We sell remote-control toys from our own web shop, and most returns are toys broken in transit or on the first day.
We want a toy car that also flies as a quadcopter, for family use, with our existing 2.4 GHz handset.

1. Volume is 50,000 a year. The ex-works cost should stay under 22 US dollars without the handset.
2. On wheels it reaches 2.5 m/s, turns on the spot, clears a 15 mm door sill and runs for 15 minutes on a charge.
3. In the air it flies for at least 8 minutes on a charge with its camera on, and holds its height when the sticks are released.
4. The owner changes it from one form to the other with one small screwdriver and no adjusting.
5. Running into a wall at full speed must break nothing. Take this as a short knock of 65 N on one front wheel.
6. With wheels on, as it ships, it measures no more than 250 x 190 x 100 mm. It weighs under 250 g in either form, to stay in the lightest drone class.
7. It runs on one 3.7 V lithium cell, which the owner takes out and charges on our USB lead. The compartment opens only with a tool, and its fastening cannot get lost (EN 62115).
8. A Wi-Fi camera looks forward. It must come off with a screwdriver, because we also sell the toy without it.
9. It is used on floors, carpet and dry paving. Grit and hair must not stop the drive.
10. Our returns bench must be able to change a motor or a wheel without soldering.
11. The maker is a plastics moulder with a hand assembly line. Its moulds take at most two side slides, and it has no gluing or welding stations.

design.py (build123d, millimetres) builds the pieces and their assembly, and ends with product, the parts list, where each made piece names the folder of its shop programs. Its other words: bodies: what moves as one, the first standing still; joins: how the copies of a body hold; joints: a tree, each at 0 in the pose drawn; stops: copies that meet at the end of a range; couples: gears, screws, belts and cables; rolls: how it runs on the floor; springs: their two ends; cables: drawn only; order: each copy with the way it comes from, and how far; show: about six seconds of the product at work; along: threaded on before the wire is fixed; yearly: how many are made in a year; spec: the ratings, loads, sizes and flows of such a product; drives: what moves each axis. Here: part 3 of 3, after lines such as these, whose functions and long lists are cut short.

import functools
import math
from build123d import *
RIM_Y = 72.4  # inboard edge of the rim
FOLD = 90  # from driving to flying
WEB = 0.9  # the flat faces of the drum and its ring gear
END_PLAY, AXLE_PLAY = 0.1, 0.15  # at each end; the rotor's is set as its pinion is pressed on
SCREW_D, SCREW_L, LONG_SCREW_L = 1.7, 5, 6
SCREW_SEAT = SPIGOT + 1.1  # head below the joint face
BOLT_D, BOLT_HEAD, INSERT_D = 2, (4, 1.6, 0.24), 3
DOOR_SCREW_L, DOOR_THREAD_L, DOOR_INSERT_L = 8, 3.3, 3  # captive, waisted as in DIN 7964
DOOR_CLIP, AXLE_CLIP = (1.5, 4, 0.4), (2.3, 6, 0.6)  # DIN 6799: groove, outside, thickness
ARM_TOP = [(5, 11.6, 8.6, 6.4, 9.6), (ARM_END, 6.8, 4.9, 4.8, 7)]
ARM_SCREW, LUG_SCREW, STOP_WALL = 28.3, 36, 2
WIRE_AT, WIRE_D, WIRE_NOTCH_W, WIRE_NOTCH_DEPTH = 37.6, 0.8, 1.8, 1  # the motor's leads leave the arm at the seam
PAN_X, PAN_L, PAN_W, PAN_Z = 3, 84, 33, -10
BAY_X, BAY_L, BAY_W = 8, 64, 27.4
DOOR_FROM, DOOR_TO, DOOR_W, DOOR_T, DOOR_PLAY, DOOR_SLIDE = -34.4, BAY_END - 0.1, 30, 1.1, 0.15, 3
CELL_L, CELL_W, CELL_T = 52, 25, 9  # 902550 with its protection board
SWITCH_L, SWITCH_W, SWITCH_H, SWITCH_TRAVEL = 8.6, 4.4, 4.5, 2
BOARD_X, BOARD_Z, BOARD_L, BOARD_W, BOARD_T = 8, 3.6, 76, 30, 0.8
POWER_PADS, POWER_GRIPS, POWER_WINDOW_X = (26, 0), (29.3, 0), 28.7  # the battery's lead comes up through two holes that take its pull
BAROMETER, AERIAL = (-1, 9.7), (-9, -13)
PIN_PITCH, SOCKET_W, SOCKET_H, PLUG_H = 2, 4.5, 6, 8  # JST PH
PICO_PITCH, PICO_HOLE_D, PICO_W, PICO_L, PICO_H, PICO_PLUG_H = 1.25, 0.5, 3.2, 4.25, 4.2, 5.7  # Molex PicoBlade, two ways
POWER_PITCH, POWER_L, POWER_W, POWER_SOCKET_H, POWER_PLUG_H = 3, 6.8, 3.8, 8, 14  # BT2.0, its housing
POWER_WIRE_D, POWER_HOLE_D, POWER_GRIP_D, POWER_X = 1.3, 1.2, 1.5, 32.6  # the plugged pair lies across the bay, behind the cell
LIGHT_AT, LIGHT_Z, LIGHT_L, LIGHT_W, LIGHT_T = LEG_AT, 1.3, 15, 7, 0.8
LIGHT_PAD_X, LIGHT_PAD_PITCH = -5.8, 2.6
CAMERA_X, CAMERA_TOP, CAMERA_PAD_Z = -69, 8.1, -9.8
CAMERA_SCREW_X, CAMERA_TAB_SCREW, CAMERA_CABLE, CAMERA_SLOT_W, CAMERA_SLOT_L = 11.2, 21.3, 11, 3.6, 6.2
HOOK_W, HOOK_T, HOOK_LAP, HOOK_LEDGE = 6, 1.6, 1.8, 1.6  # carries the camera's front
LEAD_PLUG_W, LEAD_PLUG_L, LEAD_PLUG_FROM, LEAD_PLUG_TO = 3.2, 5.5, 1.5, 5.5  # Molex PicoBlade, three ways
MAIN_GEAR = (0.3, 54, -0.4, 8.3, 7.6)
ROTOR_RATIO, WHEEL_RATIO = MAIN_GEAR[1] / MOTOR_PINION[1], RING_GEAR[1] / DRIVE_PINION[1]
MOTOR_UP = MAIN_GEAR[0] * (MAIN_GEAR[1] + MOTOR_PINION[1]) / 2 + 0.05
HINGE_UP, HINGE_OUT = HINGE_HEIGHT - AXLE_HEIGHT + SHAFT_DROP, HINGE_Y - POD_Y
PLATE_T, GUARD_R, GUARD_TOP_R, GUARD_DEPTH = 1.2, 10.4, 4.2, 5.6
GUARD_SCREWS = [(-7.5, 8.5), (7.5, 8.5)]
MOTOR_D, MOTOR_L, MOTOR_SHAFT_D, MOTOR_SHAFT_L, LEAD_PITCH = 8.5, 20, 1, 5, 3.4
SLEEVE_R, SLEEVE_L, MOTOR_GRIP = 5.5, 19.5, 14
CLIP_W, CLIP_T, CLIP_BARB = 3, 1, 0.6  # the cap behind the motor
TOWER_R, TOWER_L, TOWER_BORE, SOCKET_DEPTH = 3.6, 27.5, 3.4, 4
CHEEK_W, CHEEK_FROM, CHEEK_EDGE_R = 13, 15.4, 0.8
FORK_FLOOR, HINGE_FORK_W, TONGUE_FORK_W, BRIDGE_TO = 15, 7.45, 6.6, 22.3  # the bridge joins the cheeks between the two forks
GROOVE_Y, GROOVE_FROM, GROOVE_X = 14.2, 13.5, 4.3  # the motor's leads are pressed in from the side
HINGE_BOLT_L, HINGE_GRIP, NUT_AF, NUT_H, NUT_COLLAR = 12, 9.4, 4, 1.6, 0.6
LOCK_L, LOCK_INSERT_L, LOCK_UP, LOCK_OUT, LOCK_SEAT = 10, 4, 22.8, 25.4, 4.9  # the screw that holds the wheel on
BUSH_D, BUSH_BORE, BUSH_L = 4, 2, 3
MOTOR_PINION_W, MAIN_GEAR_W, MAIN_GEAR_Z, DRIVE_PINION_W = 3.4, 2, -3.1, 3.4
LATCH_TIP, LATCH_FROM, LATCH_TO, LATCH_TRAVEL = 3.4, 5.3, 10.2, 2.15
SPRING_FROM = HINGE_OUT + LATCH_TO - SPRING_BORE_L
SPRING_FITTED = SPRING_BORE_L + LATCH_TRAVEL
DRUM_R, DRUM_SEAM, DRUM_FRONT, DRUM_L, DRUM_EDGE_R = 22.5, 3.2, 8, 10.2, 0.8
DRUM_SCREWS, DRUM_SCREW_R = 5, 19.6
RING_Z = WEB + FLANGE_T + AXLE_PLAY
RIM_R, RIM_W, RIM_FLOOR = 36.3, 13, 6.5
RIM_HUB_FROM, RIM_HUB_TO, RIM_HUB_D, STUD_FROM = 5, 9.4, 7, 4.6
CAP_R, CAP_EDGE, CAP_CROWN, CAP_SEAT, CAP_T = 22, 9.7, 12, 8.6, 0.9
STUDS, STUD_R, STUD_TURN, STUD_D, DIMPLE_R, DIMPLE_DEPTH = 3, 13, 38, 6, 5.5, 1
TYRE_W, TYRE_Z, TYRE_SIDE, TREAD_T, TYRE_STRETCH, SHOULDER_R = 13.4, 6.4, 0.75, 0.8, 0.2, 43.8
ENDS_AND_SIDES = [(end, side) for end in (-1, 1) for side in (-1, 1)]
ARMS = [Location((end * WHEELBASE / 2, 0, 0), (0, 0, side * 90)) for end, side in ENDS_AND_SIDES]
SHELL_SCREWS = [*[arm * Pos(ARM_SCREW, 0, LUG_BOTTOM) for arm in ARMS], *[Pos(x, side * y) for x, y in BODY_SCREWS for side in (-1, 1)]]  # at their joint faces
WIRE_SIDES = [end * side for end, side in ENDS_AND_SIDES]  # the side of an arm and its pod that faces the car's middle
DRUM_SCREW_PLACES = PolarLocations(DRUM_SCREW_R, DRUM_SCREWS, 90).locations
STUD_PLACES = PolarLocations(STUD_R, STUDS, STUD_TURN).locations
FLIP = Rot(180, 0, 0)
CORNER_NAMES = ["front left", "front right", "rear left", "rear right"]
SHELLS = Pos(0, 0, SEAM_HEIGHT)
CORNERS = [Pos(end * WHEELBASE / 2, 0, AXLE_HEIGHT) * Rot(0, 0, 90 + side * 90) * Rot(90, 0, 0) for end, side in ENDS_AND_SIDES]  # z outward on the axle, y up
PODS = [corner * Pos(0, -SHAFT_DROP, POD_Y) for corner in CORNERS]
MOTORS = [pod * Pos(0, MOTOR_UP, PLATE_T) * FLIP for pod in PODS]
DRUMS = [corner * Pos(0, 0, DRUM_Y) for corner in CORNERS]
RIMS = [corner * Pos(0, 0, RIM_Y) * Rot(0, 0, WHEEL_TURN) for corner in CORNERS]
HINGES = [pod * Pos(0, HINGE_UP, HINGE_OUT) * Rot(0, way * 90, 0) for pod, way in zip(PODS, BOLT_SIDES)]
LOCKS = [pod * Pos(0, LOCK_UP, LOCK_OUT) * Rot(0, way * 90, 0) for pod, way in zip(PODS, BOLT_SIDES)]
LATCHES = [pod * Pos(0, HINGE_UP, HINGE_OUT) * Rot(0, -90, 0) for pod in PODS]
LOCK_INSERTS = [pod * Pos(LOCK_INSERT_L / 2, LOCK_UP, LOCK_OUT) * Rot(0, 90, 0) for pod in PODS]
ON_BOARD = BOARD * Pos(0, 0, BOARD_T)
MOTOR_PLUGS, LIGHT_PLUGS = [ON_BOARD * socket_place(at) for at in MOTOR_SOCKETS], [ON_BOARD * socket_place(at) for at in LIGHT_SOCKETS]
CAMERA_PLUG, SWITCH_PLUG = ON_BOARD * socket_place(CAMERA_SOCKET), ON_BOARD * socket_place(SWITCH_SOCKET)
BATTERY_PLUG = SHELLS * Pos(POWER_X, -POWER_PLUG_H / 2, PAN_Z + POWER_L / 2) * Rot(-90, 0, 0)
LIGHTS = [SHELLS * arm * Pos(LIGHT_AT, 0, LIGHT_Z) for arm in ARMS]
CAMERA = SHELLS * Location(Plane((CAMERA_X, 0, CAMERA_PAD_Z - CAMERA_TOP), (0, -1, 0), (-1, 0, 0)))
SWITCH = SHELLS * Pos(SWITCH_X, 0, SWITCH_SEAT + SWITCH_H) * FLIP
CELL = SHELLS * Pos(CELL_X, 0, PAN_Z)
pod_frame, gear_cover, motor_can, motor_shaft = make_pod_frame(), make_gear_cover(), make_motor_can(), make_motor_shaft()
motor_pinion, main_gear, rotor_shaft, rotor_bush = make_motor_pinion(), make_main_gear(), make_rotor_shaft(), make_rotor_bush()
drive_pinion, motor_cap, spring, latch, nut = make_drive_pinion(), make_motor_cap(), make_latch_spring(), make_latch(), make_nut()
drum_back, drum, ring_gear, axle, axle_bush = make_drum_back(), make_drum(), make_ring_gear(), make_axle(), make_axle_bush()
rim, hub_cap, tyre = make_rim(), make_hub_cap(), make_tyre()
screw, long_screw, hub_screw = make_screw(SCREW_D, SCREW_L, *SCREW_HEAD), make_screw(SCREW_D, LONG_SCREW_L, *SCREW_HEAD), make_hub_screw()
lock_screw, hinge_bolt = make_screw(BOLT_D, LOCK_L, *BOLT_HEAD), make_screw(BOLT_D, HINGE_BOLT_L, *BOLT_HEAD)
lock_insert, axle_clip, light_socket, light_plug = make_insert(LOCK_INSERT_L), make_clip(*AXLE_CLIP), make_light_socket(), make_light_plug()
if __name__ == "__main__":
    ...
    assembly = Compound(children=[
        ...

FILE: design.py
        *[pod * Pos(x, y, -SCREW_SEAT) * FLIP * screw for pod in PODS for x, y in GUARD_SCREWS],  # Cover screw
        *[motor * motor_can for motor in MOTORS],  # Motor can
        *[motor * motor_shaft for motor in MOTORS],  # Motor shaft
        *[pod * Location((0, MOTOR_UP - CLIP_W / 2, 0), (90, 0, 0)) * motor_cap for pod in PODS],  # Motor cap
        *[motor * Pos(0, 0, MOTOR_SHAFT_L - MOTOR_PINION_W) * Rot(0, 0, 90) * motor_pinion for motor in MOTORS],  # Motor pinion
        *[pod * Rot(0, 0, 90 + 180 / MAIN_GEAR[1]) * main_gear for pod in PODS],  # Main gear
        *[pod * rotor_shaft for pod in PODS],  # Rotor shaft
        *[pod * Pos(0, 0, z) * rotor_bush for pod in PODS for z in (0, TOWER_L - BUSH_L)],  # Rotor bush
        *[pod * Pos(0, 0, TOWER_L + END_PLAY) * Rot(0, 0, -90) * drive_pinion for pod in PODS],  # Drive pinion
        *[place * latch for place in LATCHES],  # Latch
        *[pod * Pos(0, HINGE_UP, SPRING_FROM) * spring for pod in PODS],  # Latch spring
        *[hinge * Pos(0, 0, HINGE_GRIP / 2) * hinge_bolt for hinge in HINGES],  # Hinge bolt
        *[hinge * Pos(0, 0, -HINGE_GRIP / 2) * FLIP * Rot(0, 0, 90) * nut for hinge in HINGES],  # Hinge nut
        *[lock * Pos(0, 0, LOCK_SEAT) * lock_screw for lock in LOCKS],  # Wheel lock screw
        *[place * lock_insert for place in LOCK_INSERTS],  # Wheel lock insert
        *[place * drum_back for place in DRUMS],  # Drum back
        *[place * Pos(0, 0, DRUM_SEAM) * drum for place in DRUMS],  # Drum
        *[place * at * Pos(0, 0, DRUM_SEAM - SCREW_SEAT) * FLIP * screw for place in DRUMS for at in DRUM_SCREW_PLACES],  # Drum screw
        *[place * at * axle_bush for place in DRUMS for at in (Pos(0, 0, WEB) * FLIP, Pos(0, 0, DRUM_FRONT - WEB))],  # Axle bush
        *[place * Rot(0, 0, -90) * axle for place in DRUMS],  # Axle
        *[place * Pos(0, 0, RING_Z) * Rot(0, 0, -90) * ring_gear for place in DRUMS],  # Ring gear
        *[place * rim for place in RIMS],  # Rim
        *[place * Pos(0, 0, RIM_HUB_TO) * axle_clip for place in RIMS],  # Axle clip
        *[place * Pos(0, 0, TYRE_Z) * tyre for place in RIMS],  # Tyre
        *[place * hub_cap for place in RIMS],  # Hub cap
        *[place * at * Pos(0, 0, CAP_SEAT + CAP_T) * hub_screw for place in RIMS for at in STUD_PLACES],  # Hub screw
    ])


def point(place, x=0, y=0, z=0):
    return [round(v, 3) for v in (place * Pos(x, y, z)).position]


def way(place, x=0, y=0, z=1):
    return [round(v, 4) for v in Vector(point(place, x, y, z)) - Vector(point(place))]


def copies(name, count, corner=1):
    """The names of count copies; those of the given corner, where each corner has so many."""
    return [f"{name}-{(corner - 1) * count + k + 1}" for k in range(count)]


def made(folder, material, finish):
    return {"folder": folder, "material": material, "finish": finish}


def bought(name, material, finish, grams):
    return {"bought": name, "material": material, "finish": finish, "grams": grams}


def thread(d, pitch, start, end):
    return {"male": True, "d": d, "pitch": pitch, "from": [0, 0, -start], "to": [0, 0, -end]}


def put(names, direction, travel=20):
    return {"put": names if isinstance(names, list) else [names], "from": direction, "travel": travel}


def pod_steps(n):
    """Builds pod n aside and hangs it on its arm."""
    outward, inward, bolt = way(PODS[n - 1]), way(PODS[n - 1], z=-1), HINGES[n - 1]
    inner_bush, outer_bush = copies("Rotor bush", 2, n)
    return [
        {"group": f"motor {n}", "steps": [{"put": [f"Motor can-{n}", f"Motor shaft-{n}"]}, put(f"Motor pinion-{n}", inward)]},
        {"group": f"rotor {n}", "steps": [{"put": [f"Rotor shaft-{n}"]}, put(f"Main gear-{n}", inward)]},
        {"group": f"pod {n}", "steps": [
            {"put": [f"Pod frame-{n}"]}, put(inner_bush, inward), put(outer_bush, outward), put(f"@motor {n}", outward, 40), put(f"Motor cap-{n}", outward),
            put(f"@rotor {n}", inward, 40), put(f"Drive pinion-{n}", outward), put(f"Gear cover-{n}", inward), put(copies("Cover screw", 2, n), inward),
            put(f"Hinge nut-{n}", way(bolt, z=-1)), put(f"Latch spring-{n}", inward, 30), put(f"Latch-{n}", inward, 30)]},
        put(f"@pod {n}", outward, 30), put(f"Hinge bolt-{n}", way(bolt))]


def wheel_steps(n):
    """Builds wheel n aside and plugs it on its pod."""
    outward, inward = way(PODS[n - 1]), way(PODS[n - 1], z=-1)
    inner_bush, outer_bush = copies("Axle bush", 2, n)
    return [
        {"group": f"drum {n}", "steps": [{"put": [f"Drum-{n}"]}, put(outer_bush, inward)]},
        {"group": f"rim {n}", "steps": [{"put": [f"Rim-{n}"]}, put(f"Tyre-{n}", outward)]},
        {"group": f"wheel {n}", "steps": [
            {"put": [f"Drum back-{n}"]}, put(f"Wheel lock insert-{n}", way(LOCK_INSERTS[n - 1]), 30), put(inner_bush, outward), put(f"Axle-{n}", outward),
            put(f"Ring gear-{n}", outward), put(f"@drum {n}", outward), put(copies("Drum screw", DRUM_SCREWS, n), inward), put(f"@rim {n}", outward),
            {"put": [f"Axle clip-{n}"], "path": [way(RIMS[n - 1], -AXLE_CLIP[1], 0, 0), way(RIMS[n - 1], z=20)]},
            put(f"Hub cap-{n}", outward), put(copies("Hub screw", STUDS, n), outward)]},
        put(f"@wheel {n}", outward, 30), put(f"Wheel lock screw-{n}", way(LOCKS[n - 1]))]


def corner_bodies(n, name):
    return {
        f"{name} pod": [*[f"{piece}-{n}" for piece in ("Pod frame", "Gear cover", "Motor can", "Motor cap", "Latch spring", "Hinge bolt", "Hinge nut", "Drum back", "Drum")],
                        f"Wheel lock screw-{n}", f"Wheel lock insert-{n}",
                        *copies("Cover screw", 2, n), *copies("Rotor bush", 2, n), *copies("Axle bush", 2, n), *copies("Drum screw", DRUM_SCREWS, n)],
        f"{name} latch": [f"Latch-{n}"],
        f"{name} motor": [f"Motor shaft-{n}", f"Motor pinion-{n}"],
        f"{name} rotor": [f"Rotor shaft-{n}", f"Main gear-{n}", f"Drive pinion-{n}"],
        f"{name} wheel": [f"Axle-{n}", f"Axle clip-{n}", f"Ring gear-{n}", f"Rim-{n}", f"Tyre-{n}", f"Hub cap-{n}", *copies("Hub screw", STUDS, n)]}


def corner_joins(n):
    pairs = [(f"Motor plug-{n}", f"Motor socket-{n}"), (f"Light plug-{n}", f"Light socket-{n}"), (f"Motor can-{n}", f"Pod frame-{n}"), (f"Motor pinion-{n}", f"Motor shaft-{n}"),
             (f"Hinge nut-{n}", f"Pod frame-{n}"), (f"Wheel lock insert-{n}", f"Drum back-{n}"),
             (f"Main gear-{n}", f"Rotor shaft-{n}"), (f"Drive pinion-{n}", f"Rotor shaft-{n}"), (f"Rim-{n}", f"Axle-{n}"), (f"Tyre-{n}", f"Rim-{n}"),
             *[(bush, f"Pod frame-{n}") for bush in copies("Rotor bush", 2, n)], *zip(copies("Axle bush", 2, n), (f"Drum back-{n}", f"Drum-{n}"))]
    return [*[[a, b, "press"] for a, b in pairs], [f"Motor cap-{n}", f"Pod frame-{n}", "snap"], [f"Axle clip-{n}", f"Axle-{n}", "snap"],
            *[[f"{name} socket-{n}", "Main board-1", "solder"] for name in ("Motor", "Light")]]


def corner_joints(n, name):
    pod, across = PODS[n - 1], [0, -1, 0]  # a wheel's positive turn drives the car forward
    return [
        {"name": f"{name} fold", "type": "hinge", "on": "body", "moves": f"{name} pod", "at": point(HINGES[n - 1]), "axis": way(pod, -1, 0, 0), "range": [0, FOLD],
         "after": {f"{name} latch": LATCH_TRAVEL}, "holds_by": [f"Latch-{n}", f"Hinge lug-{n}"], "lifted": True},
        {"name": f"{name} latch", "type": "slide", "on": f"{name} pod", "moves": f"{name} latch", "at": point(LATCHES[n - 1], LATCH_FROM), "axis": way(pod), "range": [0, LATCH_TRAVEL]},
        {"name": f"{name} wheel", "type": "hinge", "on": f"{name} pod", "moves": f"{name} wheel", "at": point(DRUMS[n - 1]), "axis": across},
        {"name": f"{name} rotor", "type": "hinge", "on": f"{name} pod", "moves": f"{name} rotor", "at": point(pod), "axis": across},
        {"name": f"{name} motor", "type": "hinge", "on": f"{name} pod", "moves": f"{name} motor", "at": point(MOTORS[n - 1]), "axis": across}]


def cable(d, colour, *stations):
    """Each station: body, place, point and heading in that place."""
    return {"d": d, "finish": f"{colour} plastic", "through": [[body, point(place, *at), way(place, *heading)] for body, place, at, heading in stations]}


def motor_cables(n, name):
    """The motor's own two leads: laid into the pod's groove and the arm's notch from the side, with a loop for the fold."""
    (end, side), hand, arm, pod, plug = ENDS_AND_SIDES[n - 1], WIRE_SIDES[n - 1], SHELLS * ARMS[n - 1], PODS[n - 1], MOTOR_PLUGS[n - 1]
    leads = []
    for k, colour in zip((-1, 1), ("red", "blue") if end == side else ("white", "black")):
        pin, lane, moving = -hand * k * PIN_PITCH / 2, k * (WIRE_D / 2 + 0.02), f"{name} pod"
        leads.append(cable(WIRE_D, colour, ("body", plug, (0, pin, PLUG_H), (0, 0, 1)), ("body", plug, (-3, pin, PLUG_H + 3), (-1, 0, 0)),
                           ("body", SHELLS, (end * 50, side * 4.5 - end * pin / 2, 10 + end), (end, 0, -0.5)), ("body", arm, (12, hand * 6, 1.2 + lane), (1, 0, -0.2)),
                           ("body", arm, (ARM_SCREW, hand * (5.3 - lane), -WIRE_NOTCH_DEPTH / 2), (1, 0, 0)),
                           ("body", arm, (LUG_SCREW - 0.8, hand * (4.5 - lane), -WIRE_NOTCH_DEPTH / 2), (1, 0, 0)),
                           ("body", arm, (WIRE_AT + lane, hand * ARM_TOP[1][1], -WIRE_NOTCH_DEPTH / 2), (0, hand, 0)),
                           ("body", arm, (WIRE_AT + 1.5 + lane, hand * (CHEEK_W / 2 + 3.4), -4), (0.5, 0, -1)),
                           (moving, pod, (hand * (CHEEK_W / 2 + 1.6), GROOVE_Y - 2.4 + lane, HINGE_OUT - 1.5), (0, 0, 1)),
                           (moving, pod, (hand * (SLEEVE_R + WIRE_D / 2), GROOVE_Y + lane, GROOVE_FROM), (-hand * 0.4, 0, 1)),
                           (moving, pod, (hand * (GROOVE_X + 0.6), GROOVE_Y + lane, GROOVE_FROM + 4), (0, 0, 1)),
                           (moving, pod, (hand * (GROOVE_X + 0.6), GROOVE_Y + lane, SLEEVE_L), (0, 0, 1)),
                           (moving, pod, (hand * (1.6 - k * 1.2), MOTOR_UP + 3, BRIDGE_TO + 2.6 + lane), (-hand * 0.5, -1, 0)),
                           (moving, pod, (-hand * k * LEAD_PITCH / 2, MOTOR_UP, PLATE_T + MOTOR_L - 0.4), (0, 0, -1))))
    return leads


def light_cables(n):
    """Yellow is plus: from pin 1 of the plug to the light board's plus pad."""
    (end, side), hand, arm, plug = ENDS_AND_SIDES[n - 1], WIRE_SIDES[n - 1], SHELLS * ARMS[n - 1], LIGHT_PLUGS[n - 1]
    return [cable(0.6, colour, ("body", plug, (0, -k * PICO_PITCH / 2, PICO_PLUG_H), (0, 0, 1)), ("body", plug, (-3, hand - k * PICO_PITCH / 2, PICO_PLUG_H + 2), (-1, hand * 0.3, 0)),
                  ("body", SHELLS, (end * 50, side * 7 + end * k * 0.4, 8.5), (end, -side * 0.2, -0.2)), ("body", arm, (6.5, -k * LIGHT_PAD_PITCH / 2, 5.4), (1, 0, -0.2)),
                  ("body", LIGHTS[n - 1], (LIGHT_PAD_X, -k * LIGHT_PAD_PITCH / 2, LIGHT_T), (0.3, 0, -1))) for k, colour in ((-1, "yellow"), (1, "grey"))]


def supply_cables():
    leads = []
    for side, colour in ((1, "red"), (-1, "black")):
        pin = side * PIN_PITCH / 2
        pole, grip, turn = side * POWER_PITCH / 2, BOARD_X + POWER_GRIPS[0], BAY_W / 2 - 1.5
        high, low, level = -1.2, PAN_Z + 3.2, PAN_Z + POWER_L / 2 + pole  # under the bay's roof, over the door's tongue, and at the plug's poles
        leads.append(cable(POWER_WIRE_D, colour, ("body", CELL, (CELL_L / 2, -9.5 - pole / 2, CELL_T - 2), (1, 0, 0)),  # the cell's own lead, 30 long
                           ("body", SHELLS, (POWER_X + pole / 2, -4, high), (0, 1, 0)), ("body", SHELLS, (POWER_X + pole / 2, turn - 4, high), (0, 1, 0)),
                           ("body", SHELLS, (POWER_X + pole / 4, turn - 1, (high + level) / 2), (0, 0, -1)), ("body", BATTERY_PLUG, (0, -pole, POWER_PLUG_H), (0, 0, -1))))
        leads.append(cable(POWER_WIRE_D, colour, ("body", ON_BOARD, (POWER_PADS[0], pole, 0), (0, 0, 1)), ("body", ON_BOARD, ((POWER_PADS[0] + POWER_GRIPS[0]) / 2, pole, 2), (1, 0, 0)),
                           ("body", ON_BOARD, (POWER_GRIPS[0], pole, 0), (0, 0, -1)), ("body", SHELLS, (grip, pole, 1), (0, 0, -1)),  # 50 more hang free
                           ("body", SHELLS, (grip + pole / 2, turn - 4, high - 0.6), (0, 1, 0)), ("body", SHELLS, (grip + pole / 2, turn, (high + low) / 2), (0, 0, -1)),
                           ("body", SHELLS, (grip + pole / 2, turn - 4, low), (0, -1, 0)), ("body", SHELLS, (grip + pole / 2, 4 - turn, level), (0, -1, 0)),
                           ("body", SHELLS, ((grip + POWER_X) / 2, 1 - turn, level), (-1, 0, 0)), ("body", BATTERY_PLUG, (0, -pole, 0), (0, 0, 1))))
        leads.append(cable(0.6, colour, ("body", SWITCH_PLUG, (0, pin, PLUG_H), (0, 0, 1)), ("body", SWITCH_PLUG, (-4, pin + 1.2, PLUG_H + 3), (-1, 0, 0)),
                           ("body", SWITCH, (PIN_PITCH / 2 + pin, 0, -3.2), (0, 0, 1))))  # middle and rear pin: on with the lever toward the tail
    camera = cable(1.2, "grey", ("body", CAMERA_PLUG, (0, 0, PLUG_H), (0, 0, 1)), ("body", CAMERA_PLUG, (-4.5, 0, PLUG_H + 4), (-1, 0, 0)),
                   ("body", SHELLS, (CAMERA_X + CAMERA_CABLE - 5, 0, 5.5), (0, 0, -1)),  # slack to draw the plug out through the belly
                   ("body", SHELLS, (CAMERA_X + CAMERA_CABLE, 0, -3), (0, 0, -1)), ("body", CAMERA, (0, LEAD_PLUG_TO, -CAMERA_CABLE), (0, -1, 0)))
    aerial = cable(0.6, "white", ("body", ON_BOARD, (*AERIAL, 0), (0, 0, 1)), ("body", ON_BOARD, (AERIAL[0] + 5, AERIAL[1] + 2, 7), (1, 0.1, 0.2)),
                   ("body", ON_BOARD, (AERIAL[0] + 25, AERIAL[1] + 3, 9), (1, 0, 0)))
    return [*leads, camera, aerial]


NUMBERED = list(enumerate(CORNER_NAMES, 1))
BLACK, SILVER, NATURAL = "#26262a plastic", "#e6e7ea plastic", "white plastic"
MOTOR = "coreless motor 8.5 x 20, shaft 1, 3.7 V, 60000 rpm, 0.32 ohm"
SLIDE_SWITCH = "slide switch SPDT, 8.6 x 4.4, 2 mm travel, lever 4"
SMALL_SCREW = f"TAPPING {SCREW_D}x{SCREW_L}"
MOTOR_RATED, MOTOR_PEAK, GEAR_EFFICIENCY = 0.0007, 0.0015, 0.75  # N m at 1.4 A, and just under the 2.9 A to which the drivers limit it; the tyres slip at half of that
TORQUE_GAIN = ROTOR_RATIO * WHEEL_RATIO * GEAR_EFFICIENCY
ABOVE, BELOW, AHEAD, BEHIND = [0, 0, 1], [0, 0, -1], [-1, 0, 0], [1, 0, 0]

product = {
    "name": "Air-ground flying car",
    "yearly": 50000,
    "pieces": {
        "Lower shell": made("lower_shell", "ABS", BLACK),
        "Upper shell": made("upper_shell", "ABS", BLACK),
        "Battery door": made("battery_door", "ABS", BLACK),

        "Leg": made("leg", "PA6", BLACK),
        "Hinge lug": made("hinge_lug", "acetal (POM)", BLACK),
        "Light guide": made("light_guide", "acrylic", NATURAL),
        "Flank guide": made("flank_guide", "acrylic", "clear"),
        "Camera front": made("camera_front", "ABS", BLACK),
        "Camera back": made("camera_back", "ABS", BLACK),
        "Main board": made("main_board", "FR4", "green"),
        "Light board": made("light_board", "FR4", "green"),
        "Barometer ring": made("barometer_ring", "foam", "grey foam"),
        "Barometer foam": made("barometer_foam", "foam", "grey foam"),
        "Battery pad": made("battery_pad", "foam", "grey foam"),
        "Pod frame": made("pod_frame", "ABS", BLACK),
        "Gear cover": made("gear_cover", "ABS", BLACK),
        "Motor cap": made("motor_cap", "acetal (POM)", BLACK),
        "Motor pinion": made("motor_pinion", "acetal (POM)", NATURAL),
        "Main gear": made("main_gear", "PA6", NATURAL),
        "Rotor shaft": made("rotor_shaft", "stainless steel 304", "steel"),
        "Rotor bush": bought(f"oil-impregnated sintered bush {BUSH_BORE} x {BUSH_D} x {BUSH_L}", "sintered bronze", "bronze", 0.18),
        "Drive pinion": made("drive_pinion", "acetal (POM)", NATURAL),
        "Propeller": made("propeller", "PP", BLACK),  # two of each hand come in the box; the car form carries none
        "Counter propeller": made("counter_propeller", "PP", BLACK),
        "Latch": made("latch", "PA6", BLACK),
        "Latch spring": made("latch_spring", "spring steel", "steel"),
        "Drum back": made("drum_back", "ABS", BLACK),
        "Drum": made("drum", "ABS", BLACK),
        "Ring gear": made("ring_gear", "PA6", NATURAL),
        "Axle": made("axle", "cold-heading steel C10C", "nickel"),
        "Axle bush": made("axle_bush", "acetal (POM)", NATURAL),
        "Rim": made("rim", "ABS", SILVER),
        "Hub cap": made("hub_cap", "ABS", SILVER),
        "Tyre": made("tyre", "TPE", "black rubber"),
        "Motor can": bought(MOTOR, "steel, nickel plated", "nickel", 5.47),
        "Motor shaft": bought(MOTOR, "stainless steel", "steel", 0.18),
        "Battery": bought("lithium polymer pouch cell 902550, 3.7 V, 850 mAh, 25 C, with protection board and thermistor", "foil pouch, lithium polymer", "silver foil", 22),
        "Camera module": bought("Wi-Fi camera module 720p, 3.7 V 1 W, with lens and printed aerial", "circuit board", "black plastic", 3.5),
        "Switch body": bought(SLIDE_SWITCH, "zinc steel", "zinc steel", 0.37),
        "Switch lever": bought(SLIDE_SWITCH, "pom", "black plastic", 0.04),
        **{f"{name} {part}": bought(f"JST PH {ways}-pin {kind}", "PA6", NATURAL, 0.06 * ways)
           for name, ways in (("Motor", 2), ("Camera", 3), ("Switch", 2)) for part, kind in (("socket", "header"), ("plug", "plug"))},
        **{f"Light {part}": bought(f"Molex PicoBlade 2-pin {kind}", "PA6", NATURAL, 0.04) for part, kind in (("socket", "header"), ("plug", "plug"))},
        "Camera lead plug": bought("Molex PicoBlade 3-pin plug", "PA6", NATURAL, 0.06),
        **{f"Battery {part}": bought(f"BT2.0 2-pin {part}, 9 A", "PA6", NATURAL, 0.2) for part in ("socket", "plug")},
        **{f"{name} screw": {"bought": SMALL_SCREW} for name in ("Shell", "Board", "Light", "Camera")},
        **{f"{name} screw": {"bought": SMALL_SCREW, "finish": "blackened steel"} for name in ("Cover", "Drum")},
        **{f"{name} screw": {"bought": f"TAPPING {SCREW_D}x{LONG_SCREW_L}", "finish": "blackened steel"} for name in ("Leg", "Lug")},
        "Hub screw": {**bought(f"washer-head tapping screw PWA {SCREW_D} x {SCREW_L}", "steel, nickel plated", "nickel", 0.16), "threads": [thread(SCREW_D, -0.765, 0, SCREW_L)]},
        "Door screw": {**bought(f"captive pan-head screw M{BOLT_D} x {DOOR_SCREW_L}, waisted", "stainless steel", "steel", 0.25),
                       "threads": [thread(BOLT_D, 0.4, DOOR_SCREW_L - DOOR_THREAD_L, DOOR_SCREW_L)]},
        "Door clip": {"bought": f"DIN6799 {DOOR_CLIP[0]}"},
        "Door insert": {"bought": f"INSERT M{BOLT_D}x{DOOR_INSERT_L}"},
        "Axle clip": {"bought": f"DIN6799 {AXLE_CLIP[0]}"},
        "Wheel lock screw": {"bought": f"ISO7045 M{BOLT_D}x{LOCK_L}", "finish": "blackened steel"},
        "Wheel lock insert": {"bought": f"INSERT M{BOLT_D}x{LOCK_INSERT_L}"},
        "Hinge bolt": {"bought": f"ISO7045 M{BOLT_D}x{HINGE_BOLT_L}"},
        "Hinge nut": {"bought": f"ISO10511 M{BOLT_D}"},  # run up until the cheeks just touch the lug
    },
    "bodies": {"body": ["Lower shell-1"], "switch": ["Switch lever-1"], **{body: names for n, name in NUMBERED for body, names in corner_bodies(n, name).items()}},
    "joins": [
        *[join for n, _ in NUMBERED for join in corner_joins(n)],
        *[[part, "Lower shell-1", "press"] for part in (*copies("Light guide", 2), *copies("Flank guide", 2), "Switch body-1", "Door insert-1")],
        ["Door clip-1", "Door screw-1", "snap"], ["Battery socket-1", "Battery door-1", "rests"],
        *[[f"{name} plug-1", f"{name} socket-1", "press"] for name in ("Camera", "Switch", "Battery")], ["Camera lead plug-1", "Camera module-1", "press"],
        *[[f"{name} socket-1", "Main board-1", "solder"] for name in ("Camera", "Switch")],
        ["Barometer ring-1", "Main board-1", "glue"], ["Barometer foam-1", "Barometer ring-1", "glue"], ["Battery pad-1", "Lower shell-1", "glue"]],  # self-adhesive
    "joints": [
        *[joint for n, name in NUMBERED for joint in corner_joints(n, name)],
        {"name": "power", "type": "slide", "on": "body", "moves": "switch", "at": point(SWITCH, z=SWITCH_H), "axis": BEHIND, "range": [0, SWITCH_TRAVEL]}],
    "stops": [{"joint": f"{name} fold", "at": at, "between": [f"Pod frame-{n}", shell]} for n, name in NUMBERED for at, shell in ((0, "Lower shell-1"), (FOLD, "Upper shell-1"))],
    "couples": [couple for n, name in NUMBERED for couple in (
        {"follows": f"{name} rotor", "drive": f"{name} wheel", "ratio": WHEEL_RATIO, "between": [f"Drive pinion-{n}", f"Ring gear-{n}"]},
        {"follows": f"{name} motor", "drive": f"{name} rotor", "ratio": -ROTOR_RATIO, "between": [f"Motor pinion-{n}", f"Main gear-{n}"]})],
    "springs": [{"copy": f"Latch spring-{n}", "from": [f"{name} latch", point(PODS[n - 1], 0, HINGE_UP, SPRING_FROM)],
                 "to": [f"{name} pod", point(PODS[n - 1], 0, HINGE_UP, SPRING_FROM + SPRING_FITTED)]} for n, name in NUMBERED],
    "drives": [{"joint": f"{name} wheel", "by": [f"Motor can-{n}", f"Motor shaft-{n}"], "rated": round(MOTOR_RATED * TORQUE_GAIN, 3), "peak": round(MOTOR_PEAK * TORQUE_GAIN, 3),
                "speed": 3200, "brake": False} for n, name in NUMBERED],
    "rolls": {"along": AHEAD, "wheels": [[f"{name} wheel", f"Tyre-{n}"] for n, name in NUMBERED]},
    # Rails: VBAT, 3.7 V from the cell through J1, 3.2 A driving, 5 A hovering, 8.4 A at full throttle and 12 A for an instant as all four run up; VM, the same behind the P-channel switch Q1;
    #        +2V8, 60 mA from the regulator U5 for the controller U1, motion sensor U2, barometer U3 and radio U4.
    # Motors 1 to 4: drivers U6 to U9 (DRV8833, both bridges in parallel, 3 A), which chop at 2.9 A, keep their own dead time, brake and shut down when hot;
    #        J2 to J5 (2 A, which full throttle takes), two leads along each arm and past its hinge. U1 reads each shunt, and stops a motor that stays at the limit for 0.3 s.
    # Arm lights: 20 mA each, switched by Q2, from J9 to J12. Camera: 0.3 A and its trigger from J6, a three-core lead through the belly.
    # The cell's protection board cuts off a short circuit and a deep discharge; it is charged outside the car.
    # Slide switch: J7, on the gate of Q1, so that it cuts every drive. There are no holding brakes, encoders or fans.
    "cables": [*[lead for n, name in NUMBERED for lead in (*motor_cables(n, name), *light_cables(n))], *supply_cables()],
    # The pods are hung before the shells close, so that every lead is laid in from above or from the side with its plug on
    "order": [
        {"put": ["Lower shell-1"]}, put("Door insert-1", BELOW), put(copies("Hinge lug", 4), ABOVE), put(copies("Lug screw", 4), ABOVE),
        put(["Switch body-1", "Switch lever-1"], ABOVE), put([*copies("Light guide", 2), *copies("Flank guide", 2)], ABOVE), put(copies("Light board", 4), ABOVE), put(copies("Light screw", 4), ABOVE),
        {"group": "board", "steps": [{"put": ["Main board-1"]}, put([*copies("Motor socket", 4), *copies("Light socket", 4), "Camera socket-1", "Switch socket-1"], ABOVE),
                                     put("Barometer ring-1", ABOVE), put("Barometer foam-1", ABOVE)]},
        {"put": ["Battery socket-1"], "path": [[BOARD_X + POWER_WINDOW_X - POWER_X, (POWER_PLUG_H - POWER_SOCKET_H) / 2, 0], [0, 0, 30]]},
        put("@board", ABOVE), put(copies("Board screw", 4), ABOVE),
        *[step for n, _ in NUMBERED for step in pod_steps(n)],
        put([*copies("Motor plug", 4), *copies("Light plug", 4), "Camera plug-1", "Switch plug-1"], ABOVE),
        put("Upper shell-1", ABOVE, 30), put(copies("Shell screw", len(SHELL_SCREWS)), BELOW),
        put(copies("Leg", 4), BELOW), put(copies("Leg screw", 4), BELOW),
        {"group": "camera", "steps": [{"put": ["Camera front-1"]}, put("Camera module-1", BEHIND), put("Camera back-1", BEHIND, 30), put(copies("Camera screw", 2), BEHIND),
                                      put("Camera lead plug-1", ABOVE)]},
        {"put": ["@camera"], "path": [[HOOK_LAP + 0.2, 0, 0], [0, 0, -30]]}, put("Camera screw-3", BELOW),
        put("Battery pad-1", BELOW), {"put": ["Battery plug-1"], "path": [[0, POWER_SOCKET_H / 2 + 0.5, 0], [0, 0, -20]]}, put("Battery-1", BELOW),
        {"group": "door", "steps": [{"put": ["Battery door-1"]}, put("Door screw-1", BELOW), put("Door clip-1", AHEAD)]},
        {"put": ["@door"], "path": [[-DOOR_SLIDE, 0, 0], [0, 0, -10]]},  # the captive screw hangs back on its waist until the door is home
        *[step for n, _ in NUMBERED for step in wheel_steps(n)]],
    "show": [
        {"move": {"power": SWITCH_TRAVEL}, "seconds": 0.3},
        {"move": {"roll": 250}, "seconds": 1.5},
        {"move": {"roll": 0}, "seconds": 1.3},
        {"move": {"power": 0}, "seconds": 0.3},
        *[{"move": {f"{name} {joint}": to for name in CORNER_NAMES}, "seconds": seconds}
          for angle in (FOLD, 0) for joint, to, seconds in (("latch", LATCH_TRAVEL, 0.2), ("fold", angle, 1), ("latch", 0, 0.2))]],
    "spec": {"grams": 244, "volts": 3.7, "run_hours": 0.25,
             "loads": [{"on": "Rim-1", "newtons": 65, "way": BEHIND, "at": point(CORNERS[0], -RIM_R, 0, RIM_Y + TYRE_Z)}]},  # a short knock: a wall, met at 2.5 m/s
}
